Hand-over note after the visit to the university group

The group runs robotics teaching laboratories. It wants a battery-powered walking humanoid on which students can try their own control software. It operates the machines itself and pays for every repair. With its partner schools we expect to sell 150 a year.

What they need:
- 31 driven axes: six in each leg, seven in each arm, three in the waist, two in the neck. Plain hands are enough.
- No taller than 1.5 m, and no heavier than 45 kg, so that two people can lift it. It works at benches 750 mm high.
- Each hand lifts 1.5 kg, also at arm's length. Reach from shoulder to fingertips is at least 500 mm.
- Knees fold to at least 130 degrees, for crouching exercises.
- It must see the floor ahead and its own hands.
- 48 V supply, to suit their bench equipment, and one hour of mixed work on a charge.
- Their AI computer goes inside: 124 x 96 x 40 mm, 650 g, 28 V, 120 W.
- An emergency stop cuts the drives but leaves the computers on. One failed contact or switch must not keep the drives live.
- IP53, for dusty halls and wet shoes.
- For trials it hangs from a gantry by soft shackles 8 mm thick.
- Students fall over with it. Laboratory staff want to change a failed joint drive within half a day, with hand tools.

They will pay about €60,000, so the factory cost should stay near €35,000.

We are a medium-sized machine builder with our own machining, sheet-metal, welding, printing and assembly shops. Regular suppliers do castings, forgings, mouldings, springs, grinding, heat treatment, coatings and circuit boards.

The designer's answer:

**What the body weight asks of the joints**

I budget 39.5 kg, or 387 N.

- One-leg stand: the hips are 123 mm off centre, so hip roll holds 387 x 0.123 = 48 N m.
- Crouch on two legs: the knee's lever is 306 x sin(half the bend). At 80 degrees that gives 194 x 0.197 = 38 N m, and at 145 degrees 57 N m.
- Load on the front edge of one foot: 387 x 0.135 = 52 N m at the ankle.
- Payload at arm's length: 1.5 x 9.81 x 0.53 = 7.8 N m at the shoulder's pitch axis. The arm, estimated at 3.5 kg centred 230 mm out, adds 7.9 N m.

**Decisions**

1. **A metal skeleton under thin covers.** Load-bearing shells would save pieces, but a fall would then break structure, and every drive change would open it. I choose milled 7075-T6 links with separate covers. At 150 or 300 of each link a year, castings would need tooling and still need their drive seats machined.

2. **One drive design in three sizes.** A single size won't do: the large drive's 90 mm flange can't go into a wrist 56 mm across. The drives are hollow, so cables run along their axes.

| Drive, can x length | Number | Where | Rated / peak, N m |
|---|---|---|---|
| Large, 75 x 66, 36:1 | 6 | hip pitch, hip roll, knee | 40 / 113 |
| Large, 19.5:1 | 5 | hip yaw, waist | 22 / 61 |
| Small, 55 x 55, 32:1 | 12 | shoulder, arm twist, elbow, ankle | 12 / 35 |
| Mini, 40 x 46, 100:1 | 8 | forearm twist, wrist, neck | 2.4 / 4.8 |

3. **Planetary gears where the robot meets the floor.** Strain wave gears throughout would have less play, but they cost more and take footfall shocks on a thin cup. The price aim keeps them to the eight mini drives. The large motor gives 1.25 x 36 = 45 N m before losses, for 40 rated. A crossed-roller bearing carries each output. Dogs on the ring gear take its torque straight into the housing.

4. **A knee held on both sides.** The drive lies on the knee axis. One shin cheek bolts to its output; the other runs on a 6805 bearing on its rear cap, so the output bearing doesn't carry the leg alone. The thigh's back is hollow to make room for the calf.

5. **Ankle drives in the shin.** Drives at the ankle itself would put a 67 mm flange where the shin is 48 mm wide, and add weight at the end of the leg. Two small drives therefore sit one above the other in the shin. Their 25 mm cranks and two rods work a universal joint, together giving 30 / 70 N m in pitch and 14 / 33 in roll. With the foot level, each rod carries 70 / 0.032 / 2 = 1.1 kN at peak pitch, and at the end of its crank's travel up to 28 / 0.025 / cos 62° = 2.4 kN; its weaker rod end is rated 4 kN.

6. **The same idea at the waist.** Two drives with 32 mm cranks tilt the torso on a steel cross, with 64 / 179 N m in pitch and 33 / 93 in roll. With the torso upright, each rod sees 179 / 0.047 / 2 = 1.9 kN at peak, and with its crank at the limit 61 / 0.032 / cos 52° = 3.1 kN, against 4.9 kN for its upper rod end. Waist yaw has a drive of its own.

7. **Hip angle.** This bracket hangs the leg from one cheek, 12.5 mm thick. At three times body weight the moment is 1,161 x 0.039 = 45 N m, and the hip pitch drive can add its peak of 113. Across the lower screws, pilot and countersinks leave at least 29 mm of width, so bending is 158,000 / (29 x 12.5² / 6) = 209 MPa, where 7075-T6 yields at some 500. Fatigue at the countersinks is still to be worked out; if it governs, the cheek gets thicker.

8. **Arms for a 750 mm bench.** The elbow hangs at about 900 mm. Links of 186, 160 and 54 mm, and a hand of about 200, give 600 mm of reach.

9. **Torso round the battery.** A 48 V, 9 Ah pack (432 Wh, 2.6 kg) slides in from the back. The AI computer stands before it, behind the chest. Three 40 mm fans blow in through a filter; the air passes down through the computer's heat sink and leaves under the hem. A depth camera in the chest looks 15 degrees down. A LiDAR and a small camera sit behind the face window.

10. **A stop with two ways to cut.** A relay and a set of MOSFETs lie in series in the drive supply. Each of the button's two contacts holds one of them on, by its own lead. The motion computer tests both at every start.

**How the pieces are made**

- Links: milled, with inside corners for standard cutters. The hip and shoulder brackets fit either side when turned round, which saves two kinds of piece.
- Drive bodies: turned; in bulkheads and rotor hubs the related seats are cut in one chucking.
- Crosses and waist rods: milled 42CrMo4. Ankle rods: sawn bar, tapped. Ball shafts: turned, hardened and ground.
- Chest, back, thigh and shin covers: PC-ABS mouldings from six aluminium moulds. The two windows are moulded in smoked polycarbonate.
- Smaller covers: sintered PA12, as many shapes in small numbers don't repay moulds. Most covers are 2 mm thick.
- Bought: motors, gears, bearings, rod ends, battery, computers, sensors, fans and connectors.

**Wiring that comes apart with the limbs**

Eight buses of 48 V and CAN run from drive to drive, each behind its own fuse: 25 A for a leg, 15 A for each waist drive, 10 A for an arm, 3 A for the neck. Loose cores twist in the lined bores. Between any two drives of a limb the bus parts at a plug under a cover.

**Assembly and repair**

1. Build and test each drive at the bench, with its leads threaded.
2. Build each leg outward from its hip drive on the pelvis frame.
3. Add waist, torso frame, power board, battery bay and shoulder girdle.
4. Add arms, neck and head, mating each plug before its cover goes on.
5. Close chest and back; fit the pack and its door last.

To change a drive, staff take off the covers, part the plugs, unbolt the output and the flange, and draw the drive out of its ring. At the knee, the cheek on the rear cap comes off first.

**Check against the brief**

- 31 axes in the stated split: met.
- Height: met, 1,350 mm, or about 1,375 with the larger shoulder drives called for below. Mass: 39.5 kg on budget; the motors, gears and bearings of those four drives alone add 4 x 0.47 = 1.9 kg, so the 45 kg limit is to be checked by weighing.
- Bench height: met; the elbow hangs about 150 mm above the top.
- Payload of 1.5 kg: missed as a lasting load at arm's length. The shoulder needs about 16 N m against 12 rated. The wrist needs 1.5 x 9.81 x 0.154 = 2.3 N m plus the hand's weight, against 2.4. Both stay under peak, so short holds only. The undriven hands can't grip, so the load is hooked or strapped on. Shoulder pitch and roll must get the 19.5:1 large drive, rated 22 N m, and wrist pitch a fourth drive size with the next larger strain wave set. The shoulder cans, 75 - 55 = 20 mm thicker, would meet the battery bay, so shoulders, lugs and neck move up, the head by about 25 mm; all this costs width, money and part of the 45 - 39.5 = 5.5 kg still free.
- Reach: met, about 600 mm.
- Knee fold: met, 145 degrees.
- Sight of floor and hands: to be tested.
- 48 V: met. One hour: to be tested. Computers, sensors and fans take about 154 W, which leaves some 278 W on average for the drives.
- AI computer: it fits, on its own mounts and with a 28 V supply; its cooling at 120 W is to be tested.
- Stop: two independent cuts are provided, and the computers stay on, as their rails don't pass them; they and the time a stopped robot takes to sink are to be tested.
- IP53: to be tested. Head and chest are lapped or sealed, drives are shut and boards varnished; limb covers only shed spray.
- Gantry: missed for stumbles. The 9 mm eyes take the 8 mm shackles; hanging at full weight is to be tested. A stumble jerks the line with twice the weight or more, and one eye may take it all. The lug's foot is 30 mm wide, with its screws 20 mm from the eye, and the countersinks leave 7.6 mm of width: 2 x 387 x 20 / (7.6 x 6² / 6) = 339 MPa. As 7075-T6 breaks at some 540 MPa, that is far from the fourfold margin usual for lifting gear, with nothing for slack. A foot 40 mm wide, with its screws 15 mm from the eye, would bring it to 2 x 387 x 15 / (17.6 x 6² / 6) = 110 MPa. Its fit between girdle and shells is to be worked out, and so is the jerk at the longest slack; then each eye is to be proved with a dummy weight.
- Falls: to be tested.
- Drive change in half a day: to be tested.
- Cost: not costed; bought parts, moulds and our own hours are to be summed against the €35,000 before release. Planetary gears, shared brackets, one drive design and few moulds serve it.

Open, and to be put to the buyer: there are no brakes, so a stopped robot sinks and stop trials are done on the gantry. As it could come down on a student, the leg and waist driver boards must short their motor windings when the supply drops, so that the joints yield slowly; the model doesn't have this yet. It can still topple, so near people it keeps a slack gantry line. Long one-leg stands, toe stands and deep crouches exceed rated torque; how long each can be held is to be worked out from the motors' heating, and the buyer asked whether that will do. Each ankle drive is held to 28 N m to spare its thin output bearing. Ankles and waist can't reach both their limits at once.

The larger shoulder and wrist drives, the stronger lug feet, the driver boards that short their windings and the proof of the lifting eyes come before release; the model that follows has neither those drives nor those feet yet.

design.py (build123d, millimetres) builds the pieces and their assembly, and ends with product, the parts list, where each made piece names the folder of its shop programs. Its other words: bodies: what moves as one, the first standing still; joins: how the copies of a body hold; joints: a tree, each at 0 in the pose drawn; loops: pins that close a linkage; couples: gears, screws, belts and cables; cables: drawn only; order: each copy with the way it comes from, and how far; show: about six seconds of the product at work; yearly: how many are made in a year; spec: the ratings, loads, sizes and flows of such a product; drives: what moves each axis; tools: tool points with their payload; balances: it walks, flies, swims or balances. Part 1 of 6:

FILE: design.py
"""A compact battery-powered humanoid with 31 driven axes: six in each leg, seven in each arm, three in the waist, two in the neck."""
import math
from bisect import bisect
from dataclasses import dataclass, replace
from functools import cache
from itertools import accumulate

from build123d import *


# ---------------------------------------------------------------- axes and link lengths
AXIS_TILT = 10  # the hip pitch axes slope down and out, the shoulder pitch axes up and out
HIP_X, HIP_Z = 72, 681  # middle of the seam between pelvis and hip
HIP_OUT, HIP_DROP = 53, 9  # from there to the roll axis
HIP_YAW_DROP = 66  # roll axis to the yaw drive's face
THIGH = 309  # roll axis to knee
SHIN = 306  # knee to ankle pitch axis
ANKLE_BACK = 12  # the ankle lies behind the knee
ANKLE_DROP = 13  # pitch axis to roll axis
ANKLE_Z = 35  # roll axis above the floor
WAIST_Z = 806  # face of the waist yaw drive
WAIST_ROLL_Z, WAIST_PITCH_Z = 843, 857
SHOULDER_X, SHOULDER_Z = 110, 1101  # middle of the seam between chest and shoulder
SHOULDER_OUT, SHOULDER_DROP = 49, 28  # from there to the roll axis
ARM_TWIST_DROP = 53  # roll axis to the twist drive's face
UPPER_ARM = 186  # roll axis to elbow
FOREARM_TWIST_DROP = 45  # elbow to the twist drive's face
FOREARM = 160  # elbow to wrist pitch axis
WRIST = 54  # wrist pitch axis to wrist roll axis
NECK_Z = 1160  # face of the neck yaw drive
NOD_Z = 1222  # neck pitch axis
ARM_SWING, ELBOW_BEND = 15, 40
SIDES = (1, -1)  # left, right


def hip_seam(side):
    return Pos(side * HIP_X, 0, HIP_Z) * Rot(0, side * AXIS_TILT, 0)


def hip(side):
    """On the roll axis, square to the pitch axis."""
    return hip_seam(side) * Pos(side * HIP_OUT, 0, -HIP_DROP)


def leg(side):
    """On the roll axis, upright."""
    return Pos(hip(side).position)


def knee(side):
    return leg(side) * Pos(0, 0, -THIGH)


def ankle(side):
    return knee(side) * Pos(0, ANKLE_BACK, -SHIN)


def foot(side):
    """On the floor, under the ankle."""
    return ankle(side) * Pos(0, 0, -ANKLE_DROP - ANKLE_Z)


def shoulder_seam(side):
    return Pos(side * SHOULDER_X, 0, SHOULDER_Z) * Rot(0, -side * AXIS_TILT, 0)


def shoulder(side):
    return shoulder_seam(side) * Rot(ARM_SWING, 0, 0) * Pos(side * SHOULDER_OUT, 0, -SHOULDER_DROP)


def elbow(side):
    return shoulder(side) * Pos(0, 0, -UPPER_ARM)


def forearm(side):
    return elbow(side) * Rot(-ELBOW_BEND, 0, 0)


def wrist(side):
    return forearm(side) * Pos(0, 0, -FOREARM)


def hand(side):
    return wrist(side) * Pos(0, 0, -WRIST)


HEAD = Pos(0, 0, NOD_Z)

# ---------------------------------------------------------------- the skin
WALL = 2  # covers
SEAM = 0.4  # between covers
SPLIT = 1  # front and back halves meet just behind the widest line
DRAFT, SKIN_DRAFT = (math.tan(math.radians(a)) for a in (0.6, 1))  # of bosses and flat walls; of moulded skins
SHIN_PLANE = 3.5  # the shin's widest line
RUN, TWIST_GAP = 1, 1.2  # between covers that turn on each other; between the rims of those that twist

NECK_SEAM = 1192  # the torso's and the neck's bodies run on past it, and are cut off there

TORSO_ROWS = [(836, 84, -72, 72, 3), (866, 95, -78, 90, 3.1), (890, 104, -82, 104, 3.3), (915, 109, -84, 111, 3.5), (955, 107, -85, 112.5, 3.6),
              (1010, 112, -85, 112, 3.5), (1060, 117, -84, 109, (3.3, 3.5)), (1098, 113, -81.5, 104, (3.3, 3.6)), (1128, 107, -66, 82, (3.2, 3.3)), (1141, 101, -53, 62, 3),
              (1147, 83, -47, 53, 2.7), (1152, 70, -44, 48, 2.4), (1162, 61, -40, 42, 2.2), (1170, 52, -37, 39, 2.1), (1176, 41, -35, 36, 2),
              (1183, 38, -34, 34, 2), (NECK_SEAM, 37.5, -34, 34, 2), (1215, 37.5, -34, 34, 2), (1245, 37.5, -34, 34, 2)]
# The raised panel: height; y of its crown; x and y of its face's edge; x and y of its bevel's toe. It runs out through the hem
PANEL_ROWS = [(830, -74, 44, -71.5, 64, -52), (852, -78.5, 55, -74, 75, -54), (878, -84, 66, -77.5, 86, -57), (905, -89, 75, -81, 94, -58), (935, -93, 81.5, -84, 98, -58), (970, -96.5, 85.5, -87.5, 100, -58),
              (1005, -98.5, 86, -90, 101, -61), (1045, -98, 80, -91.5, 100, -66), (1068, -96.3, 72, -92.8, 96, -70), (1079, -93.8, 68, -92.8, 93, -71), (1088, -90, 67, -89.6, 91, -71),
              (1095, -86.8, 66, -86.2, 87, -71), (1099, -83, 61, -82, 79, -71), (1102, -75, 52, -74, 66, -68)]
BROW = ((-85.7, 1098), (-94, 1079))  # the slope that holds the sensor bar: (y, z) of its upper and lower edge
BAR = (118, 13, 1088)  # sensor bar: length, width on the slope, height of its middle
HEM = (104, 59, 900, 874)  # the chest's lower edge is an ellipse: half axes, height of its centre; height at the flanks
COLLAR = [(56, 1130), (72, 1153), (72, 1200)]  # the line between chest and neck cowl (x, z)
BOWL_ROWS = [(776, 52, -52, 52, 2), (790, 52, -52, 52, 2), (803, 52, -52, 52, 2), (814, 53.5, -53, 53, 2), (821, 60, -56, 56, 2.2), (828, 74, -59, 59, 2.5), (836, 89, -62, 62, 2.8), (850, 89.5, -65, 65, 2.9),
             (871, 85.5, -64, 64, 2.9), (884, 83, -63, 63, 2.9), (897, 80.5, -62, 62, 2.9)]  # it is cut off over the pelvis, and at its rim
BOWL_RIM = [(72, 858), (42, 862), (26, 866, 30)]  # it dips at front and back (y, z)
PELVIS_ROWS = [(641, 78, -26, 26, 2.2), (646, 86, -40, 40, 2.2), (660, 92, -53, 53, 2.3), (690, 96, -61, 60, 2.3), (716, 91, -60, 59, 2.2), (727, 80, -59, 58, 2.2),
               (737, 72, -58, 57, 2.2), (750, 65, -56, 55, 2.2), (775, 56, -53, 53, 2.1), (790, 52.5, -52, 52, 2), (802, 51.5, -51.5, 51.5, 2)]
PELVIS_RECESS = (81, 16, 696, 5)  # length, height, middle, depth
HIP_SEAM_R, SHOULDER_SEAM_R = 46, 38
# The fairing round a lifting lug: height, inner and outer x, front, back, fullness. The shoulder's seam cuts its outer flank
FIN_ROWS, FIN_DOME = [(1126, 68, 110, -34, 36, 2.6), (1140, 72, 108, -33, 35, 2.7), (1146, 81, 106, -26, 27, 2.9), (1150.5, 85.6, 104, -21.5, 21.5, 3.4), (1172, 85.8, 100.5, -17, 17, 3.4)], 8.5
NECK_ROWS = [(1175, 37.5, -34, 34, 2), (1184, 37.5, -34, 34, 2), (NECK_SEAM, 37.5, -34, 34, 2), (1199, 38.7, -38.5, 38.5, 2), (1207, 42.4, -42.4, 42.4, 2),
             (1215, 44.5, -44.5, 44.5, 2), (1222, 45, -45, 45, 2), (1231, 44.1, -44.1, 44.1, 2), (1240, 41.2, -41.2, 41.2, 2)]  # a ball round the pitch axis
THIGH_ROWS = [(0, 23, -47.5, 4.2, (4, 5)), (25, 31, -50.5, 4.2, (4, 3.6)), (51, 39, -52, 4.2, (4, 2.8)), (80, 44.6, -54.4, 7.5, (3.6, 2.5)), (115, 49.5, -58, 19.5, (2.8, 2.4)), (150, 52.4, -59.7, 38.5, (2.4, 2.25)),
              (182, 54.5, -59.8, 53, 2.15), (225, 56.5, -58, 58, 2), (245.6, 56.5, -56.5, 56.5, 2)]  # from the knee; the back is hollow, for the calf
SHIN_ROWS = [(-321, 24, -7, 26, (5, 3.4)), (-310, 24.3, -8.5, 29, (5, 3.6)), (-298, 24.6, -12, 30, (5, 4)), (-285, 26.4, -22, 31, (5, 4)), (-270, 28.8, -34.5, 33, 4), (-240, 32, -40, 38, 4),
             (-205, 35.5, -46, 47, (3.9, 4.6)), (-175, 38, -50, 52.5, (3.8, 5)), (-141, 39.5, -53, 53, (3.8, 4.8)), (-110, 41.3, -54.5, 49.2, (4, 4.6)),
             (-78, 43, -54.5, 42.5, (4.4, 4.7)), (-62, 43.3, -54, 34.6, (5.5, 4.4)), (-46, 43.4, -53.4, 24, (6, 4.1)), (-16, 43.4, -53, 18, (6, 3.3))]
SHIN_MOUTH = [(22.3, -330), (22.4, -298), (23.4, -285), (25.2, -273, 8), (14, -263, 20)]  # the hollow in which the ankle rods stand, between the side walls (x, z)
HEEL_WAY = [(15, -330), (13, -285, 10)]  # the arch in the back wall
FOOT_ROWS = [(9, 41, -135, 66, 2.8), (17, 39.5, -129, 64, 2.8), (24, 36, -108, 60, 2.8), (28, 32, -80, 55, 2.8), (30, 27, -58, 49, 2.8)]  # from the floor
UPPER_ARM_ROWS = [(8, 27, -6, 33, 2.4), (36, 33, -12.5, 36, 2.5), (56, 35.5, -22, 37, 2.3), (70, 37, -33, 37.3, 2.1), (77.6, 37.3, -36, 37.3, 2)]  # from the elbow
FOREARM_ROWS = [(-115.6, 34, -34, 34, 2), (-85, 34, -34, 34, 2), (-62, 34.5, -30, 35, 2.2), (-45, 38.5, -23.5, 35, (3, 4.8)), (-30, 41, -18.2, 33, (3.4, 6.5)), (-10, 41, -13, 28, (3.4, 6))]
WRIST_FORK_ROWS = [(0, 36, -24, 24, 3.4), (16, 37, -26, 26, 3), (31, 35.5, -31, 31, 2.4), (FOREARM + FOREARM_ROWS[0][0] - TWIST_GAP, 34, -34, 34, 2)]  # from the wrist pitch axis
HIP_SLEEVE_ROWS = [(-62.6, 56.5, -56.5, 56.5, 2), (-54, 54, -54.5, 55, 2), (-45, 51.5, -51, 53, 2)]  # from the roll axis
HIP_SLEEVE_ROOF = ((26.5, -44.4), (60, -59))  # its top falls to either side, so that the leg swings in under the pelvis (x, z)
ARM_SLEEVE_ROWS = [(UPPER_ARM_ROWS[-1][0] + TWIST_GAP - UPPER_ARM, 37.5, -37.5, 37.5, 2), (-86, 37.5, -37.5, 37.6, 2), (-64, 37.8, -37.3, 40, (2.4, 2.1)), (-48, 38, -34.5, 42, (3.1, 2.2)), (-28, 38.6, -30, 42.5, (3.8, 2.3)),
                   (0, 39.5, -30, 42.5, (4.2, 2.6)), (20, 38.5, -30, 42, (4.2, 2.6)), (31, 34, -30, 39, (4, 2.6)), (38, 26, -28, 33.5, (3.6, 2.6)), (42, 18, -26, 25, (3.2, 2.6))]  # from the roll axis; behind the cap it runs up as a cheek
ARM_SLEEVE_TOP, ARM_SLEEVE_EDGE, ARM_CHEEK_Y, ARM_SADDLE_R = -39, 6, 27.2, 46.2  # before the cheek it ends in a saddle with a round edge, which turns round the cap

# Bodies along another axis: place on it, from and to across, from and to in height, fullness (above, below), height of the widest line
HEAD_ROWS = [(-70, -73, 73, -13, 115, (3.2, 3.3), 56), (-55, -77, 77, -13.5, 122, (2.9, 3.2), 58), (-25, -80, 80, -14, 128, (2.6, 3.1), 60), (5, -79, 79, -13, 127, (2.6, 3), 60),
             (20, -77.5, 77.5, -12, 125.5, (2.55, 2.9), 60), (82, -76, 76, -11, 124, (2.5, 2.8), 60)]  # front to back, from the neck pitch axis
HEAD_DOME = 52
BEZEL_ROWS = [(-79, -67, 67, -7, 109, 3.5, 54), (-77.5, -70, 70, -10, 112, 3.4, 55), (-74.5, -72.3, 72.3, -12.3, 114.3, 3.3, 56), (-70, -73, 73, -13, 115, (3.2, 3.3), 56)]
FACE = (60, 0.5, 102, 3.8)  # the face window: half width, lower and upper edge, fullness
FIELDS, FIELD_Z, FIELD_BAR, FIELD_DEPTH = (-49, -10, 22, 49), (15, 78), 0.8, 0.6  # three fields are sunk into it: x of their edges; their lower and upper edge; the bars between them
FIELD_BEVEL, FACE_LENS = 60, (5, 0.5)  # the slope of their rims, from the pull; the lens in the left one: radius, rise
GROOVE = (0.8, 0.5)  # the seam over the crown: width, depth
HIP_NECK_ROWS = [(-52.6, -46, 31.5, -37, 55, (2.2, 2.2), 9), (-40, -42, 31, -36, 53, (2.3, 2.3), 8), (-25, -38, 30.5, -34, 51, (2.5, 2.5), 7), (2, -28, 28, -30, 47, (2.7, 2.7), 6)]  # outward, from the roll axis
# The shoulder cap is one cushion, from the flat of its ring to this outline round the roll axis: x outward, z, fullness of its edge
SHOULDER_CAP = [(-68, 26, 2.6), (-61, -3, 2.8), (-48, -9, 3), (-39.5, -16, 3.6), (-33.5, -29.5, 4.5), (-19, -40.7, 5.5), (0, -45, 5.5), (20, -40.3, 5.5), (34.5, -28.5, 4.5), (39.8, -10, 3.6), (39.3, 12, 3.2),
                (34, 29.5, 3), (22, 39.3, 2.7), (7, 44.4, 2.4), (-10, 52, 2.2), (-30, 60.5, 2.1), (-50, 66.5, 2.1), (-64, 56, 2.3)]
SHOULDER_FLAT, SHOULDER_FRONT, SHOULDER_BACK, SHOULDER_RIM = 26.5, -41, 26.5, -47.4  # radius of that flat, and its y; where the cap is cut off at the back and at the chest
PALM_ROWS = [(-133, 10, 17, -22, 22, 2.4), (-128, 3.5, 22, -31, 31, 2.6), (-118, -4, 26, -37, 36.5, 2.7), (-98, -14, 26, -38.5, 37, 2.7), (-76, -20, 22.5, -37, 33, 2.7), (-54, -24, 22.5, -35.5, 28, 3), (-36, -27, 24, -35.5, 25, 3),
             (-22, -27, 26, -33, 22, 3)]
# The four fingers, from inside the palm to the tip: x, y, z, radius
FINGERS = [[(7, -20, -88, 8), (14.5, -27, -112, 10.4), (17.5, -29.5, -138, 9.6), (14, -29.5, -166, 8.4), (1.5, -28, -195, 6.6)],
           [(9, -7, -94, 8), (15, -8.7, -116, 10), (16, -9.5, -140, 9.1), (10, -10, -166, 8.3), (-3.5, -10, -188, 6.7)],
           [(8, 6, -94, 8), (14, 8.5, -115, 10), (12.5, 9.5, -138, 8.9), (4.5, 9, -159, 7.9), (-8, 8, -175, 6.5)],
           [(6, 18, -88, 8), (11, 25.5, -109, 10), (7.5, 28, -128, 8.7), (0, 27.5, -145, 7.5), (-10, 25, -158, 6.2)]]
THUMB, THUMB_BLEND = [(-2, -12, -56, 11), (-8, -21, -80, 14.5), (-15, -30, -104, 11.8), (-18.3, -34, -124, 9.6), (-16.5, -33.5, -143, 7.2)], 8

# Barrels round the joints
HIP_BARREL = (50, -45, 31.5, 14)  # radius, front, back, edge radius
HIP_CHEEK, HIP_CHEEK_FOOT = (50, 32.3, 56.5, 8), (-11, 37, -61)  # the height from which it narrows; half width and height of its foot
HIP_RING, SHOULDER_RING = (69, 49), (50, 37)  # the dark rings: outside, inside
KNEE_BARREL, KNEE_DRUM = (48.5, 21.5), (44.5, 47.5, 31, 9)  # radius, half width; radius, half width, radius of the end face, width of the bevel
ELBOW_BARREL, ELBOW_DRUM = (36.5, 21.5), (34.5, 45, 25, 8)
WRIST_BARREL, WRIST_DRUM = (28, 22.3), (27, 38.5, 20, 5)
ROLL_BARREL = (28.5, -22.3, 33, 6)  # round the wrist roll drive
WRIST_DISC = (31, -36, -23, 3)


# ---------------------------------------------------------------- modelling helpers
UPRIGHT = Plane((0, 0, 0), x_dir=(0, 0, 1), z_dir=(0, 1, 0))  # rows run up Z
FORE_AFT = Plane((0, 0, 0), x_dir=(0, 1, 0), z_dir=(0, 0, 1))  # rows run along Y
X, Y, Z = Vector(1, 0, 0), Vector(0, 1, 0), Vector(0, 0, 1)
FAR = 1500


def section(x, y0, y1, z0, z1, n, mid, draft=0.0):
    """The outline across X at x: y0 to y1 wide at height mid, z0 to z1 high. n: 2 an ellipse, 3 full, 6 nearly square; (above, below) if they differ."""
    y, half, edges = (y0 + y1) / 2, (y1 - y0) / 2, []
    for high, power in zip((z1 - mid, z0 - mid), n if isinstance(n, tuple) else (n, n)):
        turns = [k * math.pi / 200 for k in range(201)]
        rise = [abs(math.sin(t)) ** (2 / power) if 0 < k < 200 else 0 for k, t in enumerate(turns)]
        fine = [(x, y + (half - draft * abs(high) * r) * math.copysign(abs(math.cos(t)) ** (2 / power), math.cos(t)), mid + high * r) for t, r in zip(turns, rise)]
        run = [0, *accumulate(math.dist(a, b) for a, b in zip(fine, fine[1:]))]
        spots = [(bisect(run, s := run[-1] * k / 12) - 1, s) for k in range(1, 12)]
        points = [fine[0], *(tuple(a + (b - a) * (s - run[i]) / (run[i + 1] - run[i]) for a, b in zip(fine[i], fine[i + 1])) for i, s in spots), fine[-1]]
        ways = [Vector(0, -draft * abs(high), way * high).normalized() * (run[-1] / 12) for way in (1, -1)]
        edges.append(Edge.make_spline([Vector(p) for p in points], ways, parameters=list(range(13)), scale=False))
    return Wire(edges)


def domed(row, depth):
    """Rows that close an end over depth."""
    x, y0, y1, z0, z1, n, mid = row
    y = (y0 + y1) / 2
    return [(x + depth * (1 - math.sqrt(1 - f * f)), y + (y0 - y) * f, y + (y1 - y) * f, mid + (z0 - mid) * f, mid + (z1 - mid) * f, n, mid)
            for f in (0.12, 0.2, 0.3, 0.4, 0.5, 0.6, 0.7, 0.8, 0.87, 0.93, 0.97, 0.99, 1)]


def stepped(table, count=None):
    """Rows at even steps, on curves that pass through the given ones and never overshoot them."""
    steps = [math.hypot(b[0] - a[0], max(abs(v - u) for u, v in zip(a[1:5], b[1:5]))) for a, b in zip(table, table[1:])]
    rates = [[(v - u) / h for u, v in zip(a, b)] for a, b, h in zip(table, table[1:], steps)]
    slopes = [rates[0], *([2 * p * q / (p + q) if p * q > 0 else 0 for p, q in zip(a, b)] for a, b in zip(rates, rates[1:])), rates[-1]]
    out, count = [], count or min(max(round(sum(steps) / 20), 2 * len(table)), 44)
    for i in range(count):
        s, k = i * sum(steps) / (count - 1), 0
        while k < len(steps) - 1 and s > steps[k]:
            s, k = s - steps[k], k + 1
        t, h = s / steps[k], steps[k]
        out.append([(1 + 2 * t) * (1 - t) ** 2 * a + t * (1 - t) ** 2 * h * p + t * t * (3 - 2 * t) * b + t * t * (t - 1) * h * q for a, b, p, q in zip(table[k], table[k + 1], slopes[k], slopes[k + 1])])
    return out


def even(rows):
    return [(*r[:5], (r[5], r[6]), r[7]) for r in stepped([(*r[:5], *(r[5] if isinstance(r[5], tuple) else (r[5], r[5])), r[6]) for r in rows])]


def inset(points, by):
    """An anticlockwise chain of points (u, v), each moved to its left."""
    ahead = [Vector(*points[min(k + 1, len(points) - 1)]) - Vector(*points[max(k - 1, 0)]) for k in range(len(points))]
    return [(u - by * a.Y / a.length, v + by * a.X / a.length) for (u, v), a in zip(points, ahead)]


def body(rows, wall=0.0, shut=(False, False), dome=0, at=Plane.XY, draft=0.0):
    """A smooth solid along X through rows (x, y0, y1, z0, z1, n, mid). With wall: the room inside, which runs past each end that isn't shut. dome closes the last end round."""
    rows = [(*r[:6], r[6] if len(r) > 6 else (r[3] + r[4]) / 2) for r in rows]
    if dome:
        rows = rows[:-1] + domed(rows[-1], -dome)[::-1]
    rows = even(rows)
    if wall:
        inner = []
        for k, r in enumerate(rows):
            a, b = rows[max(k - 1, 0)], rows[min(k + 1, len(rows) - 1)]
            flare = [(b[i] - a[i]) * (-1 if i % 2 else 1) / (b[0] - a[0]) for i in range(1, 5)]
            mean = sum(flare) / 4
            along = wall * mean / math.hypot(1, mean)  # on a steep flank the room's section lies further in along X
            inner.append((r[0] + along, *(r[i] + (wall * math.hypot(1, f) - along * f) * (1 if i % 2 else -1) for i, f in zip(range(1, 5), flare)), *r[5:]))
        first, last = rows[0][0] + (wall if shut[0] else -1), rows[-1][0] - (wall if shut[1] else -1)
        inner = [r for k, r in enumerate(inner) if k in (0, len(rows) - 1) or first + 0.02 < r[0] < last - 0.02 or dome and k > 1]
        inner[0] = (first, *inner[0][1:])
        if not dome:
            inner[-1] = (last, *inner[-1][1:])
        rows = inner
    return Solid.make_loft([at * section(*r, draft) for r in rows])


def upright(rows, wall=0.0, shut=(False, False), widest=0, draft=0.0):
    """A body through rows (height, half width, front, back, fullness). widest: the y of its widest line, or None for each row's middle."""
    return body([(z, -half, half, front, back, n, (front + back) / 2 if widest is None else widest) for z, half, front, back, n in rows], wall, shut, at=UPRIGHT, draft=draft)


def rod(start, end, d):
    start, end = Vector(start), Vector(end)
    return Solid.make_cylinder(d / 2, (end - start).length, Plane(start, z_dir=end - start))


def post(start, along, d, length=130):
    """A boss, or the pin of a hole, that widens by the draft."""
    return Solid.make_cone(d / 2, d / 2 + length * DRAFT, length, Plane(start, z_dir=along))


def block(x0, x1, y0, y1, z0, z1):
    return Solid.make_box(abs(x1 - x0), abs(y1 - y0), abs(z1 - z0), Plane((min(x0, x1), min(y0, y1), min(z0, z1))))


def outline(points):
    """A flat face through points (u, v) or (u, v, corner radius)."""
    with BuildSketch() as sketch:
        Polygon(*[p[:2] for p in points], align=None)
        for p in points:
            if len(p) > 2 and p[2]:
                fillet(sketch.vertices().sort_by_distance((p[0], p[1], 0))[0], p[2])
    face = sketch.sketch.face()
    return face if face.normal_at().Z > 0 else -face


def both_sides(points):
    """A half outline and its mirror image."""
    return [*points, *((-p[0], *p[1:]) for p in reversed(points) if p[0])]


def prism(face, axis, start, end):
    """A flat face drawn out along an axis. Its (u, v) are (y, z) along X, (x, z) along Y and (x, y) along Z."""
    start, end = sorted((start, end))
    plane = {"X": Plane.YZ.offset(start), "Y": Plane.XZ.offset(-end), "Z": Plane.XY.offset(start)}[axis]
    return Solid.extrude(plane * face, plane.z_dir * (end - start))


def turned(points, axis=Z, centre=(0, 0, 0)):
    """A round solid from its half section (radius, place along the axis[, corner radius])."""
    solid = Solid.revolve(Plane.XZ * outline(points), 360, Axis.Z)
    return solid.moved(Plane(centre, z_dir=axis).location)


def slot(length, width):
    with BuildSketch() as sketch:
        SlotOverall(length, width)
    return sketch.sketch.face()


def oval(a, b):
    with BuildSketch() as sketch:
        Ellipse(a, b)
    return sketch.sketch.face()


def barrel(size, wall=0.0, round_end=-1, shut=True, centre=(0, 0, 0)):
    """A barrel along Y, rounded at one end; with wall, its room, which runs out at the other end unless that is shut."""
    r, front, back, edge = size
    tip, base = (front, back) if round_end < 0 else (back, front)
    base += round_end * (wall if shut else -wall)
    return turned([(0, base), (r - wall, base), (r - wall, tip - round_end * wall, edge - wall), (0, tip - round_end * wall)], Y, centre)


def drum(size, wall=0.0):
    """The two bevelled cheeks of a hinge, as one solid along X."""
    r, half, end_r, bevel = size
    side = [(r - wall, half - bevel - wall / 2, 5 - wall), (end_r - wall / 2, half - wall, 5 - wall), (0, half - wall)]
    return turned([*((p[0], -p[1], *p[2:]) for p in reversed(side)), *side], X)


def joined(*solids):
    return solids[0].fuse(*solids[1:])


# ---------------------------------------------------------------- outer bodies; with a wall, the room inside each
def panel_section(z, crown, edge_x, edge_y, toe_x, toe_y, wall):
    """A crowned face between two bevels, with their edges softened. The points are the poles of its curve."""
    edge, toe = Vector(edge_x, edge_y), Vector(toe_x, toe_y)
    face = lambda f: (f * edge_x, crown + (edge_y - crown) * f * f)
    half = [*map(face, (0.09, 0.27, 0.45, 0.62, 0.78, 0.92)), *((p.X, p.Y) for p in (edge, edge + (toe - edge) * 0.3, toe)), (toe_x + 2, toe_y + 12), (toe_x + 3, -30)]
    poles = [Vector(x, y, z) for x, y in inset([*((-x, y) for x, y in reversed(half)), *half], wall)]
    curve = Edge.make_bspline(poles, [0, 0, 0, *range(len(poles) - 2), *3 * [len(poles) - 3]], 3)
    return Wire([curve, Edge.make_line(poles[-1], poles[0])])


def raised_panel(wall):
    rows = stepped(PANEL_ROWS, 44)
    near = [(rows[max(k - 1, 0)], rows[min(k + 1, len(rows) - 1)]) for k in range(len(rows))]
    mitres = [wall * math.tan(math.atan2(b[1] - a[1], b[0] - a[0]) / 2) for a, b in near]
    return Solid.make_loft([panel_section(z - mitre, *row, wall) for (z, *row), mitre in zip(rows, mitres)])


def fin(side, wall):
    return body([(z, *sorted((side * inner, side * outer)), front, back, n, 0) for z, inner, outer, front, back, n in FIN_ROWS], wall, (False, True), FIN_DOME, UPRIGHT, SKIN_DRAFT)


def brow_plane():
    """On the slope over the raised panel, at the middle of the sensor bar, looking out."""
    (y0, z0), (y1, z1) = BROW
    return Plane((0, y0 + (y1 - y0) * (z0 - BAR[2]) / (z0 - z1), BAR[2]), x_dir=X, z_dir=(0, z1 - z0, y0 - y1))


@cache
def trunk(wall=0.0):
    return upright(TORSO_ROWS, wall, draft=SKIN_DRAFT)


@cache
def torso_skin(wall=0.0):
    sockets = [rod((-side * 40, 0, 0), (side * 10, 0, 0), 2 * (SHOULDER_SEAM_R + 0.5 - wall)).moved(shoulder_seam(side)) for side in SIDES]
    seams = [prism(outline([(-side * (wall + SEAM), 0), *((side * x, y) for x, y in ((-wall - SEAM - 80 * DRAFT, 80), (50, 80), (50, -80), (-wall - SEAM - 80 * DRAFT, -80)))]), "Z", -48, 80).moved(shoulder_seam(side))
             for side in SIDES]
    return joined(trunk(wall), raised_panel(wall), *sockets).fuse(*(fin(side, wall) for side in SIDES)).cut(*seams)


@cache
def pelvis_skin(wall=0.0):
    socket = [(0, -62), (HIP_SEAM_R + 2 - wall, -62), (HIP_SEAM_R + 2 - wall, -12), (HIP_SEAM_R - 1 - wall, 6), (0, 6)]
    sockets = [turned(socket, X * side).moved(hip_seam(side)) for side in SIDES]
    seams = [block(-side * (wall + SEAM), side * 60, -80, 80, -70, 70).moved(hip_seam(side)) for side in SIDES]
    length, height, z, depth = PELVIS_RECESS
    front = PELVIS_ROWS[3][2]
    recess = Solid.make_loft([(Plane.XZ.offset(-y) * Pos(0, z) * slot(length + 2 * grow, height + grow)).outer_wire()
                              for y, grow in ((front - 3, 4 + 2 * wall), (front + depth + 2 + wall, 2 * wall - 4))], ruled=True)
    return joined(upright(PELVIS_ROWS, wall, (True, False)), *sockets).cut(*seams, recess)


@cache
def head_skin(wall=0.0):
    return body(HEAD_ROWS, wall, (True, True), HEAD_DOME, FORE_AFT)


@cache
def hip_skin(wall=0.0):
    return joined(barrel(HIP_BARREL, wall), body(HIP_NECK_ROWS, wall, (False, True)))


@cache
def shoulder_skin(wall=0.0):
    depth, flat, sections = -SHOULDER_FRONT - wall, SHOULDER_FLAT - wall / 4, []
    rim = inset([p[:2] for p in (SHOULDER_CAP[-1], *SHOULDER_CAP, SHOULDER_CAP[0])], wall)[1:-1]
    for share in (-1, -0.99, -0.965, -0.92, -0.85, -0.75, -0.62, -0.46, -0.26, -0.04, 0.2, 0.44, 0.62, 0.75):
        swell = [(1 - (0.998 * abs(share)) ** n) ** (1 / n) - (1 - 0.998 ** n) ** (1 / n) * share ** 8 for _, _, n in SHOULDER_CAP]
        points = [Vector(x, 0, z).normalized() * (flat + (math.hypot(x, z) - flat) * f) + Y * share * depth for (x, z), f in zip(rim, swell)]
        sections.append(Wire([Edge.make_spline(points, periodic=True, parameters=list(range(len(points) + 1)))]))
    return Solid.make_loft(sections) & block(SHOULDER_RIM - wall / 2, 80, -80, SHOULDER_BACK - wall, -80, 80)


def hip_cheek(wall):
    """The rounded plate behind the roll drive, which runs down into the sleeve."""
    (r, front, back, edge), (knuckle, foot_half, foot_z) = HIP_CHEEK, HIP_CHEEK_FOOT
    with BuildPart() as plate:
        with BuildSketch(Plane.XZ.offset(wall - back)):
            with BuildLine():
                arc = CenterArc((0, 0), r - wall, 0, 180)
                FilletPolyline(arc @ 1, (wall - r, knuckle), (wall - foot_half, foot_z + wall), (foot_half - wall, foot_z + wall), (r - wall, knuckle), arc @ 0, radius=edge + 4 - wall)
            make_face()
        extrude(amount=back - front - wall + (1 if wall else 0))
        fillet(plate.faces().sort_by(Axis.Y)[-1].edges(), edge - wall)
    return plate.part.solid()


@cache
def hip_sleeve_skin(wall=0.0):
    (ridge, high), (eave, low) = HIP_SLEEVE_ROOF
    drop = wall * math.hypot(eave - ridge, high - low) / (eave - ridge)
    roof = prism(outline(both_sides([(eave, -80), (eave, low - drop), (ridge, high - drop)])), "Y", -80, 80)
    return joined(upright(HIP_SLEEVE_ROWS, wall, (False, True)) & roof, hip_cheek(wall))


@cache
def arm_sleeve_skin(wall=0.0):
    with BuildPart() as part:
        add(upright(ARM_SLEEVE_ROWS, wall))
        add(block(-60, 60, -60, ARM_CHEEK_Y + wall, ARM_SLEEVE_TOP - wall, 60), mode=Mode.SUBTRACT)
        ledge = part.faces().filter_by(Plane.XY).sort_by_distance((0, 0, ARM_SLEEVE_TOP))[0]
        fillet(ledge.edges().filter_by(GeomType.LINE, reverse=True), ARM_SLEEVE_EDGE - wall)
    return part.part


def hinge_barrel(size, wall):
    r, half = size
    return rod((-half - wall, 0, 0), (half + wall, 0, 0), 2 * (r - wall))


@cache
def thigh_skin(wall=0.0):
    return joined(upright(THIGH_ROWS, wall, draft=SKIN_DRAFT), hinge_barrel(KNEE_BARREL, wall))


@cache
def shin_skin(wall=0.0):
    return upright(SHIN_ROWS, wall, (False, True), SHIN_PLANE, 2 * SKIN_DRAFT)


@cache
def upper_arm_skin(wall=0.0):
    return joined(upright(UPPER_ARM_ROWS, wall, widest=None), hinge_barrel(ELBOW_BARREL, wall))


@cache
def forearm_skin(wall=0.0):
    return joined(upright(FOREARM_ROWS, wall, widest=None), drum(ELBOW_DRUM, wall))


@cache
def wrist_fork_skin(wall=0.0):
    return joined(upright(WRIST_FORK_ROWS, wall), drum(WRIST_DRUM, wall))


@cache
def wrist_skin(wall=0.0):
    half = WRIST_BARREL[1] - 0.5 - wall
    neck = prism(outline(both_sides([(half, -half + 1, 7 - wall), (half, half + 4, 7 - wall)])), "Z", -WRIST, 0)
    return joined(hinge_barrel(WRIST_BARREL, wall), barrel(ROLL_BARREL, wall, 1, False, (0, 0, -WRIST)), neck)


def digit(joints):
    """A finger or the thumb: sections at even steps along a curve through its joints, and a round tip."""
    spine = Edge.make_spline([Vector(p[:3]) for p in joints])
    rows = stepped([(z, x, y, r) for x, y, z, r in joints], 16)
    places = [(spine @ (k / 15), spine % (k / 15), row[3]) for k, row in enumerate(rows)]
    end, ahead, r = places[-1]
    places += [(end + ahead * r * math.sin(math.radians(a)), ahead, r * math.cos(math.radians(a))) for a in (30, 55, 72, 83)]
    return Solid.make_loft([Plane(at, x_dir=along, z_dir=along.cross(Y)) * section(0, -r, r, -r, r, 2.15, 0) for at, along, r in places])


@cache
def hand_skin():
    with BuildPart() as part:
        add(body(PALM_ROWS, at=UPRIGHT))
        add(digit(THUMB))
        fillet(part.edges(Select.NEW), THUMB_BLEND)
        add(barrel(WRIST_DISC))
        for joints in FINGERS:
            add(digit(joints))
    return part.part


# ---------------------------------------------------------------- holes and screws
PITCH = {2: 0.4, 2.5: 0.45, 3: 0.5, 4: 0.7, 5: 0.8, 6: 1}  # ISO metric coarse
CLEAR = {2: 2.4, 2.5: 2.9, 3: 3.4, 4: 4.5, 5: 5.5}  # ISO 273 medium
CAP_HEAD = {2: 3.8, 2.5: 4.5, 3: 5.5, 4: 7, 5: 8.5}  # ISO 4762
KEY = {2: 1.5, 2.5: 2, 3: 2.5, 4: 3, 5: 4, 6: 5}
SUNK_HEAD = 2.24  # ISO 10642, times the thread
TAPPING_HEAD = {2.2: (4.2, 1.8), 2.9: (5.5, 2.4)}
DRILL_POINT = 0.3  # 118 degrees, times the diameter
LEAD = 0.4  # lead-in chamfers
SLIP = 0.02  # off the shaft of a slip or bonded fit
TIGHT, SOFT_TIGHT = 0.03, 0.15  # interference of a press fit: metal, PTFE
SEAT_N7, HUB_K5 = 0.016, 0.01  # under a bearing's outer ring, over its inner ring's bore


@dataclass(frozen=True)
class Bore:
    """A drilled hole, from its mouth along the drill's way."""
    at: Vector
    along: Vector
    d: float
    depth: float
    through: bool = True
    thread: float = 0  # length that is tapped; d is then the thread
    sink: float = 0  # across its countersink
    reamed: bool = False

    @property
    def drill(self):
        return round(self.d - PITCH[self.d], 2) if self.thread else self.d

    def placed(self, place):
        return replace(self, at=spot(place, self.at), along=way(place, self.along))

    def solid(self):
        r, core = self.d / 2, self.drill / 2
        side = [(self.sink / 2, 0), (r, self.sink / 2 - r)] if self.sink else [(r, 0)]
        if 0 < self.thread < self.depth:
            side += [(r, self.thread), (core, self.thread), (core, self.depth)]
        elif self.reamed and not self.through and 16 < self.d <= 20:  # a large reamer stops short of what the drill leaves
            core -= 0.25
            side += [(r, self.depth - 0.5), (core, self.depth - 0.5), (core, self.depth)]
        else:
            side += [(r, self.depth)]
        return turned([(0, 0), *side, (0, self.depth + (0 if self.through or self.d > 25 else 2 * DRILL_POINT * core))], self.along, self.at)


def spot(place, point):
    return (place * Pos(Vector(point))).position


def way(place, direction):
    return spot(place, direction) - place.position


def polar(r, angle, z=0):
    return Vector(r * math.cos(math.radians(angle)), r * math.sin(math.radians(angle)), z)


def facing(at, z_dir, x_dir=None):
    return Plane(at, z_dir=z_dir).location if x_dir is None else Plane(at, x_dir=x_dir, z_dir=z_dir).location


def tapped(at, along, d, thread, wall=None):
    """Tapped for a length; drilled through a wall, or else three pitches deeper."""
    return Bore(Vector(at), Vector(along), d, wall or thread + 3 * PITCH[d], bool(wall), thread)


def sunk(at, along, d, wall):
    return Bore(Vector(at), Vector(along), CLEAR[d], wall, sink=SUNK_HEAD * d)


def plain(at, along, d, wall):
    return Bore(Vector(at), Vector(along), d, wall)


def pin_seat(at, along, d, depth, through=True):
    """Reamed under size, for a pin that is pressed in; the larger ones have a lead-in."""
    return Bore(Vector(at), Vector(along), d - (0.01 if d < 5 else 0.02), depth, through, sink=0 if d < 5 else d + 2 * LEAD, reamed=True)


def drilled(holes):
    return [hole.solid() for hole in holes]


def tube(outer, inner, z0, z1):
    return turned([(inner / 2, z0), (outer / 2, z0), (outer / 2, z1), (inner / 2, z1)])


def screw(name):
    """A standard screw from its name; the origin is on the face that bears, the shank points down."""
    standard, size = name.split()
    d, length = map(float, size.lstrip("M").split("x"))
    r = d / 2
    if standard == "ISO4762":
        head, top = [(CAP_HEAD[d] / 2, 0), (CAP_HEAD[d] / 2, d), (0, d)], d
    elif standard == "ISO10642":
        head, top = [(SUNK_HEAD * r, 0), (0, 0)], 0
    elif standard == "ISO7380":
        rim = 5.25 if d == 6 else 0.95 * d
        head, top = [(rim, 0), (rim, 0.1 * d), (0.75 * d, 0.35 * d), (0.4 * d, 0.55 * d), (0, 0.55 * d)], 0.55 * d
    else:
        across, top = TAPPING_HEAD[d]
        head = [(across / 2, 0), (across / 2, top * 0.58), (across / 3, top), (0, top)]
    with BuildPart() as part:
        add(turned([(0, -length), (r, -length), (r, r - SUNK_HEAD * r if standard == "ISO10642" else 0), *head]))
        with BuildSketch(Plane.XY.offset(top)):
            if standard == "TAPPING":
                Rectangle(d, d / 4)
                Rectangle(d / 4, d)
            else:
                RegularPolygon(KEY[d] / 2 * (1 if standard == "ISO4762" else 0.8), 6, major_radius=False)
        extrude(amount=-0.4 * d, mode=Mode.SUBTRACT)
    return part.part


# ---------------------------------------------------------------- joint drives
BOARD_T = 1.6
CAP_DEPTH, CAP_PLATE = 4.8, 1.4
NUT_PITCH, RUN_OUT = 0.5, 0.9
CAP_SCREW = 2
FRONT = 0.5  # the output stands proud of the housing
RIB = (2, 1.2)  # in the housing, behind the bulkhead: height, thickness
DOG_W, DOG_PLAY = 5, 0.3  # the ring gear's dogs: width; play in the bulkhead's notches
FIRST_STAGE, CARRIER_WEB, GEAR_PLAY = 3.6, 1, 0.3  # along a planetary set
HUB_STEP, MAGNET_SEAT = 0.5, 0.5  # the input shaft's shoulder; the rebate that centres the rotor's encoder ring
MAGNET_PLAY = 0.06  # left dry, as the hub grows with heat and the brittle ring doesn't; an elastic adhesive holds the ring by its face
SENSOR, SENSOR_GAP, POLE_PAIRS = 3, 0.4, 10  # an angle sensor's side; from an encoder ring to its sensor and to the board; of the motors and their rings
BOARD_PLAY, BLOCK_PLAY = 0.15, 0.1


@dataclass(frozen=True)
class Drive:
    """One size of joint drive. Its origin is the middle of the output face, Z points out, and places along it are depths below that face."""
    name: str
    can: float
    flange: float
    flange_t: float
    ring_w: float  # of the link's ring behind the flange, which lies round the drive's middle
    screw: float
    mount_angles: tuple
    out_circle: float
    out_angles: tuple
    pilot: tuple  # diameter, height
    dowel: tuple  # through the output flange, from the carrier into the link: diameter, length, height over the face
    dowel_angles: tuple
    dogs: int  # on the back of the reducer's ring; they key it to the housing
    cap_screws: int
    nut_t: float
    bearing: tuple  # crossed rollers: bore, outside, width
    gears: float  # length of the reducer
    plate: float  # where the carrier's plate ends
    motor: tuple  # outside, stack, end winding, stator bore, rotor bore
    ball: tuple  # rotor bearings: bore, outside, width
    tube: tuple  # cable tube: outside, wall
    leads: tuple  # the block in which the bus leads leave the board: radius of its middle, radial length, width, height
    screws: tuple  # lengths: flange, cap
    ratio: float
    rating: tuple  # N m rated and peak, degrees a second

    bearing_end = property(lambda s: s.nut_t + s.bearing[2])
    out_t = property(lambda s: s.nut_t + round(0.4 * s.bearing[2]))
    gear_end = property(lambda s: s.bearing_end + s.gears)
    rib = property(lambda s: s.gear_end + 2)
    stator = property(lambda s: s.rib + 1.5 + s.motor[2])
    motor_end = property(lambda s: s.stator + s.motor[1] + s.motor[2])
    rotor = property(lambda s: (s.stator - s.motor[2] + 3, s.motor_end - 3))
    hub_end = property(lambda s: s.motor_end - 1.6)
    ball_end = property(lambda s: s.hub_end - 3 - s.ball[2] / 2)
    board = property(lambda s: s.motor_end + 1.1)
    length = property(lambda s: round(s.board + BOARD_T + CAP_DEPTH, 1))
    seat = property(lambda s: (s.length - s.ring_w) / 2)
    mount_r = property(lambda s: (s.can + s.flange) / 4 + (0.25 if s.screw > 3 else 0))
    nut_thread = property(lambda s: s.bearing[1] + 1)
    seal = property(lambda s: (s.bearing[0] + s.bearing[2] / 2 + 1, s.bearing[1] - s.bearing[2] / 2 - 1.5))
    cap_d = property(lambda s: min(s.motor[0] + 2, s.can - 2.4))  # the board lies on the ledge between this and the stator's bore
    foot_r = property(lambda s: s.out_circle / 2 + 1.75 * s.screw)
    dog_angles = property(lambda s: range(0, 360, 360 // s.dogs))
    gap_r = property(lambda s: min(s.bearing[1], s.motor[0]) / 2 - 0.05)  # the gaps for the dogs stop short of both seats
    cap_angles = property(lambda s: range(180 // s.cap_screws, 360, 360 // s.cap_screws))


LARGE = Drive("Large", 75, 90, 4, 22, 4, (30, 90, 150, 210, 270, 330), 40, (60, 90, 120, 240, 270, 300), (18, 2.5), (4, 16, 4), (0, 180), 12, 6, 4, (50, 66, 8), 16, 13.5,
              (70, 18, 4.5, 51, 40), (15, 24, 5), (7.938, 0.5), (24, 10, 14, 6), (12, 5), 36, (40, 113, 600))
MEDIUM = replace(LARGE, dowel_angles=(0,), ratio=19.5, rating=(22, 61, 1100))  # the large drive with a quicker reducer
SMALL = Drive("Small", 55, 67, 3, 16, 3, (45, 135, 225, 315), 31, (60, 90, 120, 240, 270, 300), (12, 2), (3, 12, 3), (0,), 8, 3, 3.5, (40, 51, 5), 13.5, 10.5,
              (50, 14, 4, 35, 26), (10, 19, 5), (6.35, 0.5), (16.5, 8, 12, 5), (10, 5), 32, (12, 35, 700))
MINI = Drive("Mini", 40, 50, 2.5, 9, 2.5, (45, 135, 225, 315), 18, (65, 115, 245, 295), (8, 1.5), (2, 12, 3), (0,), 4, 3, 3, (25, 36, 5), 13, 10,
             (36, 8, 3, 25, 18), (8, 12, 3.5), (5, 0.4), (11.5, 6, 9, 5), (8, 4), -100, (2.4, 4.8, 300))
JOURNAL = (25, 37, 7)  # the knee's support bearing, 6805
JOURNAL_RISE, KNEE_CAP_RISE = 2, 1.5  # over the knee drive's end: its shoulder; the cap, whose plate is so much thicker
KNEE_LANE = 6.8  # under that plate, for the leg's bus


def down(points):
    """A half section given by depths, as a solid."""
    return turned([(p[0], -p[1], *p[2:]) for p in points])


def housing_section(s):
    r, bore, stator, cap, nut = s.can / 2, s.bearing[1] / 2, s.motor[0] / 2 + SLIP, s.cap_d / 2, s.nut_thread / 2
    core = nut - 0.54 * NUT_PITCH
    outside = [(r - LEAD, FRONT), (r, FRONT + LEAD), (r, s.seat - s.flange_t), (s.flange / 2, s.seat - s.flange_t), (s.flange / 2, s.seat),
               (r - SLIP, s.seat), (r - SLIP, s.length - LEAD), (r - SLIP - LEAD, s.length)]
    inside = [(cap + LEAD, s.length), (cap, s.length - LEAD), (cap, s.board), (stator, s.board), (stator, s.stator), (stator - 1, s.stator), (stator - 1, s.rib + RIB[1]),
              (bore - RIB[0], s.rib + RIB[1]), (bore - RIB[0], s.rib), (bore, s.rib), (bore, s.nut_t + LEAD), (core, s.nut_t), (core, s.nut_t - RUN_OUT), (nut, s.nut_t - RUN_OUT), (nut, FRONT)]
    return outside + inside


def cap_screw_depth(s):
    return s.length - 2.6


def dog_gaps(s):
    """The corners of the broach that cuts the rib's gaps."""
    half, root = DOG_W / 2 + SLIP, s.bearing[1] / 2 - RIB[0] - 1
    tooth = [(root, -half), *((math.sqrt(s.gap_r ** 2 - y * y), y) for y in (-half, 0, half)), (root, half)]
    return [tuple(polar(x, a) + polar(y, a + 90))[:2] for a in s.dog_angles for x, y in tooth]


def housing_holes(s):
    return [*(plain(polar(s.mount_r, a, s.flange_t - s.seat), -Z, CLEAR[s.screw], s.flange_t) for a in s.mount_angles),
            *(sunk(polar(s.can / 2 - 0.1, a, -cap_screw_depth(s)), -polar(1, a), CAP_SCREW, (s.can - s.cap_d) / 2 + 0.1) for a in s.cap_angles)]


def housing(s):
    with BuildPart() as part:
        add(down(housing_section(s)))
        add(prism(outline(dog_gaps(s)), "Z", -s.stator, -s.rib), mode=Mode.SUBTRACT)
        add(drilled(housing_holes(s)), mode=Mode.SUBTRACT)
        add([rod(polar(s.can / 2 - 0.1, a, -cap_screw_depth(s)), polar(s.can, a, -cap_screw_depth(s)), SUNK_HEAD * CAP_SCREW) for a in s.cap_angles], mode=Mode.SUBTRACT)
    return part.part


def nut_section(s):
    """Its nose enters the housing's bore, and so always clamps bearing, ring gear and bulkhead."""
    r, bore, nose = s.nut_thread / 2, s.seal[1] / 2, s.bearing[1] / 2 - 0.15
    return [(bore, FRONT), (r, FRONT), (r, s.nut_t - RUN_OUT - 0.2), (nose, s.nut_t - RUN_OUT - 0.2), (nose, s.nut_t), (bore, s.nut_t)]


def nut_holes(s):
    """For a socket with twelve pins."""
    return [Bore(polar((s.nut_thread + s.seal[1]) / 4 - 0.15, a, -FRONT), -Z, 1.5 if s is LARGE else 1.2, s.nut_t - 2, False) for a in range(0, 360, 30)]


def bearing_nut(s):
    with BuildPart() as part:
        add(down(nut_section(s)))
        add(drilled(nut_holes(s)), mode=Mode.SUBTRACT)
    return part.part


def output_section(s):
    r, hub, (pilot, high), bore = s.seal[0] / 2, (s.bearing[0] + HUB_K5) / 2, s.pilot, (s.tube[0] - SOFT_TIGHT) / 2
    pilot = pilot / 2 - SLIP
    return [(bore + 0.8, -high), (pilot - LEAD, -high), (pilot, LEAD - high), (pilot, 0), (r - LEAD, 0), (r, LEAD), (r, s.nut_t), (hub, s.nut_t), (hub, s.out_t - LEAD), (hub - LEAD, s.out_t), (bore, s.out_t), (bore, 0.8 - high)]


def output_holes(s):
    return [*(plain(polar(s.out_circle / 2, a), -Z, CLEAR[s.screw], s.out_t) for a in s.out_angles), *(pin_seat(polar(s.out_circle / 2, a), -Z, s.dowel[0], s.out_t) for a in s.dowel_angles)]


def output_flange(s):
    with BuildPart() as part:
        add(down(output_section(s)))
        add(drilled(output_holes(s)), mode=Mode.SUBTRACT)
    return part.part


def bulkhead_section(s):
    r, seat, hub = s.bearing[1] / 2 - SLIP, (s.ball[1] - SEAT_N7) / 2, s.ball[1] / 2 + s.ball[0] / 10 + 0.5
    lip, start = seat - s.ball[2] / 5, s.ball_end - 2 * s.ball[2]
    return [(lip, s.gear_end), (r, s.gear_end), (r, s.rib - LEAD), (r - LEAD, s.rib), (hub, s.rib), (hub, s.ball_end), (seat + 0.3, s.ball_end), (seat, s.ball_end - 0.3), (seat, start), (lip, start)]


def bulkhead(s):
    """The ring gear's dogs pass through the notches in its rim."""
    with BuildPart() as part:
        add(down(bulkhead_section(s)))
        with BuildSketch(Plane.XY.offset(-s.rib)):
            with PolarLocations(s.bearing[1] / 2 - RIB[0] - 0.9, s.dogs):
                RectangleRounded(DOG_W + 1, DOG_W + 2 * DOG_PLAY, 1.3, align=(Align.MIN, Align.CENTER))
        extrude(amount=s.rib - s.gear_end, mode=Mode.SUBTRACT)
    return part.part

def hub_section(s):
    """A cup that carries the rotor round the bulkhead's bearings; its floor is pressed against the shaft's shoulder."""
    r, bore, (front, back) = s.motor[4] / 2 - SLIP, s.ball[0] / 2 - HUB_STEP - TIGHT / 2, s.rotor
    inside, floor, (seat, rim), rebate = s.ball[1] / 2 + s.ball[0] / 10 + 1.1, s.ball_end + 1, magnet_radii(s)[1], s.hub_end - MAGNET_SEAT
    return [(inside, front), (r - 0.3, front), (r, front + 0.3), (r, back), (rim, back), (rim, rebate), (seat - MAGNET_PLAY, rebate), (seat - MAGNET_PLAY, s.hub_end), (bore, s.hub_end), (bore, floor), (inside, floor)]


def rotor_hub(s):
    with BuildPart() as part:
        add(down(hub_section(s)))
    return part.part


def cap_end(s, journal=False):
    return s.length + (KNEE_CAP_RISE if journal else 0)


def cap_section(s, journal=False):
    """Its rim holds the board on the housing's ledge."""
    r, top, rim = s.cap_d / 2 - SLIP, s.board + BOARD_T, s.can / 2 - s.screws[1]
    end, under, bore = cap_end(s, journal), s.length - CAP_PLATE, s.tube[0] / 2 + 1
    shaft, start = JOURNAL[0] / 2, s.length + JOURNAL_RISE
    boss = [(shaft + 1.8, end), (shaft + 1.8, start), (shaft, start), (shaft, start + JOURNAL[2] - LEAD), (shaft - LEAD, start + JOURNAL[2]), (shaft - 3, start + JOURNAL[2])]
    return [(rim, top), (r - LEAD, top), (r, top + LEAD), (r, end), *([*boss, (shaft - 3, under)] if journal else [(bore, end), (bore, under)]), (rim, under)]


def cap_holes(s):
    wall = s.cap_d / 2 - cap_section(s)[0][0]
    return [tapped(polar(s.cap_d / 2, a, -cap_screw_depth(s)), -polar(1, a), CAP_SCREW, wall + 0.1, wall + 0.1) for a in s.cap_angles]


def cap_window(s, journal=False, play=0.0):
    """The lead block's lid fills it, and so keys the board. The onward lead runs over the lid to the bore."""
    x, length, width, _ = s.leads
    far, near, half, lane = x + length / 2 + 1.15 - play, x - length / 2 - 1.15 + play, width / 2 + BLOCK_PLAY - play, s.tube[0] / 2 - 0.2 - play
    back = [(near - 2.2, half, 1.7 - play)] if journal else [(near, half, 1.7 - play), (near - 2.5, lane, 1 + play), (0, lane)]
    half_outline = [(far, half, 1.7 - play), *back]
    return outline([*half_outline, *((p[0], -p[1], *p[2:]) for p in reversed(half_outline))])


def rear_cap(s, journal=False):
    with BuildPart() as part:
        add(down(cap_section(s, journal)))
        add(prism(cap_window(s, journal), "Z", -cap_end(s, journal), CAP_PLATE - s.length), mode=Mode.SUBTRACT)
        if journal:
            add(block(0, s.leads[0], -KNEE_LANE / 2, KNEE_LANE / 2, CAP_PLATE - cap_end(s, journal), CAP_PLATE - s.length), mode=Mode.SUBTRACT)
        add(drilled(cap_holes(s)), mode=Mode.SUBTRACT)
    return part.part


def tube_span(s):
    return s.out_t, s.board - SENSOR_GAP


def cable_tube(s):
    with BuildPart() as part:
        add(tube(s.tube[0], s.tube[0] - 2 * s.tube[1], -tube_span(s)[1], -tube_span(s)[0]))
    return part.part


def bore_liner(s):
    """It guards the cable where that twists in the output flange."""
    with BuildPart() as part:
        add(tube(s.tube[0], s.tube[0] - 2 * s.tube[1], -s.out_t, s.pilot[1]))
    return part.part


def board_sizes(s):
    return s.cap_d - 2 * BOARD_PLAY, round(s.tube[0] + 1)


def lead_holes(s):
    """For each of the two leads: plus and minus, of 18 or 14 AWG, and the CAN pair. (x, y, drill)"""
    (x, length, width, _), power = s.leads, 1.2 if s is MINI else 2
    return [(x + end * length / 4, side * across * width, drill) for side in (1, -1) for across, drill in ((0.33, power), (0.1, 0.6)) for end in (1, -1)]


def driver_board(s):
    with BuildPart() as part:
        add(tube(*board_sizes(s), 0, BOARD_T))
        add([rod((x, y, 0), (x, y, BOARD_T), drill) for x, y, drill in lead_holes(s) if drill > 1], mode=Mode.SUBTRACT)
    return part.part


def stator(s):
    od, stack, end, bore, _ = s.motor
    a, b, outer, inner = s.stator, s.stator + stack, od / 2 - 2, bore / 2 + 1.3
    with BuildPart() as part:
        add(down([(od / 2 - LEAD, a), (od / 2, a + LEAD), (od / 2, b), (outer, b), (outer, b + end - 1), (outer - 1, b + end), (inner + 1, b + end), (inner, b + end - 1), (inner, b), (bore / 2, b),
                  (bore / 2, a), (inner, a), (inner, a - end + 1), (inner + 1, a - end), (outer - 1, a - end), (outer, a - end + 1), (outer, a)]))
    return part.part


def rotor(s):
    with BuildPart() as part:
        add(tube(s.motor[3] - 1.2, s.motor[4], -s.rotor[1], -s.rotor[0]))
    return part.part


def gear_radii(s):
    """Pitch radii of the ring and of the suns; of the strain wave set's teeth."""
    return (10.2, 9.8) if s is MINI else (s.bearing[1] / 2 - 3, round((s.bearing[1] / 2 - 3) / (math.sqrt(s.ratio) - 1), 1))


def reducer_ring(s):
    """It slips in and out of the housing. Its rim is whole behind the teeth; the dogs on its back stand in the gaps of the housing's rib."""
    r, pitch = s.bearing[1] / 2 - SLIP, gear_radii(s)[0] + 0.1
    inside = [(r - 2, s.gear_end), (r - 2, s.gear_end - 0.5), (pitch, s.gear_end - 0.5), (pitch, s.gear_end - 4.5), (r - 2, s.gear_end - 4.5), (r - 2, s.bearing_end)] if s is MINI else [(pitch, s.gear_end), (pitch, s.bearing_end)]
    crown = tube(2 * s.gap_r - 0.3, s.bearing[1] - 2 * RIB[0], 0.1 - s.rib - RIB[1], LEAD - s.gear_end)
    dogs = [crown & Rot(0, 0, a) * block(0, r, -DOG_W / 2, DOG_W / 2, -s.length, 0) for a in s.dog_angles]
    with BuildPart() as part:
        add(down([(r, s.bearing_end), (r, s.gear_end - LEAD), (r - LEAD, s.gear_end), *inside]))
        add(dogs)
    return part.part


def first_stage(s):
    return s.gear_end - GEAR_PLAY - FIRST_STAGE, s.gear_end - GEAR_PLAY


def reducer_output(s):
    """The carriers with three narrow planets in the first stage and four wide ones in the second, or the flexspline's cup; teeth are not drawn."""
    hub, bore, (pitch, sun), plate = s.bearing[0] / 2, s.tube[0] / 2 + SLIP, gear_radii(s), s.plate
    base = [(bore, s.out_t), (hub - LEAD, s.out_t), (hub, s.out_t + LEAD), (hub, s.bearing_end), (hub + 1.8, s.bearing_end), (hub + 1.8, plate)]
    with BuildPart() as part:
        if s is MINI:
            add(down([*base, (pitch, plate), (pitch, s.gear_end - 0.5), (pitch - 0.3, s.gear_end - 0.5), (pitch - 0.3, plate + 0.5), (bore, plate + 0.5)]))
        else:
            between, end = first_stage(s)
            add(down([*base, (sun + 0.3, plate), (sun + 0.3, between - CARRIER_WEB), (hub, between - CARRIER_WEB), (hub, between), (bore, between)]))
            for first, last, angles in ((plate, between - CARRIER_WEB, (45, 135, 225, 315)), (between, end, (90, 210, 330))):
                add([rod(polar((pitch + sun) / 2, a, -first), polar((pitch + sun) / 2, a, -last), pitch - sun - 0.2) for a in angles])
        add([rod(polar(s.out_circle / 2, a, -s.out_t), polar(s.out_circle / 2, a, -plate), s.screw) for a in s.out_angles], mode=Mode.SUBTRACT)
        add([rod(polar(s.out_circle / 2, a, -s.out_t), polar(s.out_circle / 2, a, s.dowel[2] - s.dowel[1] - 0.5), s.dowel[0]) for a in s.dowel_angles], mode=Mode.SUBTRACT)
    return part.part


def reducer_input(s):
    """The first sun, or the wave generator, on its hollow shaft."""
    r, bore, shaft, start = gear_radii(s)[1], s.tube[0] / 2 + 0.3, s.ball[0] / 2, s.ball_end - 2 * s.ball[2]
    collar, step, tip, end = shaft + s.ball[2] / 8, s.ball_end + 1, shaft - HUB_STEP, s.hub_end - 0.2
    first, last = s.gear_end - 5 if s is MINI else first_stage(s)[0] + GEAR_PLAY, first_stage(s)[1]
    with BuildPart() as part:
        add(down([(bore, first), (r, first), (r, last), (collar, last), (collar, start), (shaft, start), (shaft, step), (tip, step), (tip, end - 0.3), (tip - 0.3, end), (bore, end)]))
    return part.part


def bearing_ring(size, outer, share=0.5):
    """A bearing's inner or outer ring, standing on z = 0."""
    bore, outside, width = size
    parting = bore + (outside - bore) * share
    with BuildPart() as part:
        add(tube(outside, parting + 0.1, 0, width) if outer else tube(parting, bore, 0, width))
    return part.part


def lip_seal(s):
    inner, outer = s.seal[0] / 2, s.seal[1] / 2
    with BuildPart() as part:
        add(down([(outer, FRONT), (outer, s.nut_t - 0.4), (outer - 0.6, s.nut_t - 0.4), (outer - 0.6, FRONT + 0.6), (inner + 0.7, FRONT + 0.6), (inner + 0.4, s.nut_t - 0.6), (inner, s.nut_t - 0.8), (inner + 0.2, FRONT)]))
    return part.part


def magnet_radii(s):
    """Output ring on the tube, rotor ring on the hub."""
    return (s.tube[0] / 2 + SLIP, round(s.tube[0] + 4.2, 1) / 2), (s.motor[4] / 2 + 0.5, s.motor[4] / 2 + 2.5)


def sensor_radii(s):
    """Each sensor hangs under the board beside its ring, where the field turns in the sensor's plane."""
    return [outer + SENSOR_GAP + SENSOR / 2 for _, outer in magnet_radii(s)]


def magnet_span(s, on_rotor):
    """The output ring ends flush with the tube."""
    return (s.hub_end - MAGNET_SEAT, s.hub_end - MAGNET_SEAT + 2.5) if on_rotor else (tube_span(s)[1] - 2, tube_span(s)[1])


def magnet_ring(s, on_rotor):
    (inner, outer), (start, end) = magnet_radii(s)[on_rotor], magnet_span(s, on_rotor)
    with BuildPart() as part:
        add(tube(2 * outer, 2 * inner, -end, -start))
    return part.part


def lead_block(s, journal=False):
    """A strain relief, moulded round the ends of two leads, in and onward. Their cores are soldered into the board, and end within it.
    Its lid shuts the cap's window, and its sleeve walls the board off from the cable's way."""
    (x, length, width, height), under, top = s.leads, CAP_DEPTH - CAP_PLATE, CAP_DEPTH + KNEE_CAP_RISE * journal - BLOCK_PLAY
    sleeve = s.tube[0] + 2 - 2 * BLOCK_PLAY
    with BuildPart() as part:
        Box(length, width, height, align=(Align.CENTER, Align.CENTER, Align.MIN))
        chamfer(part.faces().sort_by(Axis.Z)[-1].edges(), LEAD)
        add(prism(Pos(-x, 0) * cap_window(s, journal, BLOCK_PLAY), "Z", top - 1 if journal else under, top))
        if not journal:
            add(rod((-x, 0, 0), (-x, 0, top), sleeve))
            add(rod((-x, 0, 0), (-x, 0, top), s.tube[0]), mode=Mode.SUBTRACT)
    return part.part


# A bus parts between any two drives, at a keyed power plug and socket with a Molex PicoBlade pair beside them for the signals. Mated, with the sleeves over their solder cups
COUPLINGS = {"Leg coupling": (32, 16, 8.2, 5), "Arm coupling": (26, 10.2, 5.2, 5), "Neck coupling": (26, 6.6, 3.8, 10)}  # AMASS XT60, XT30U, JST RCY: length, width, thickness; the signal pair's width
SIGNAL_PAIR = (14, 3.4)  # length, thickness
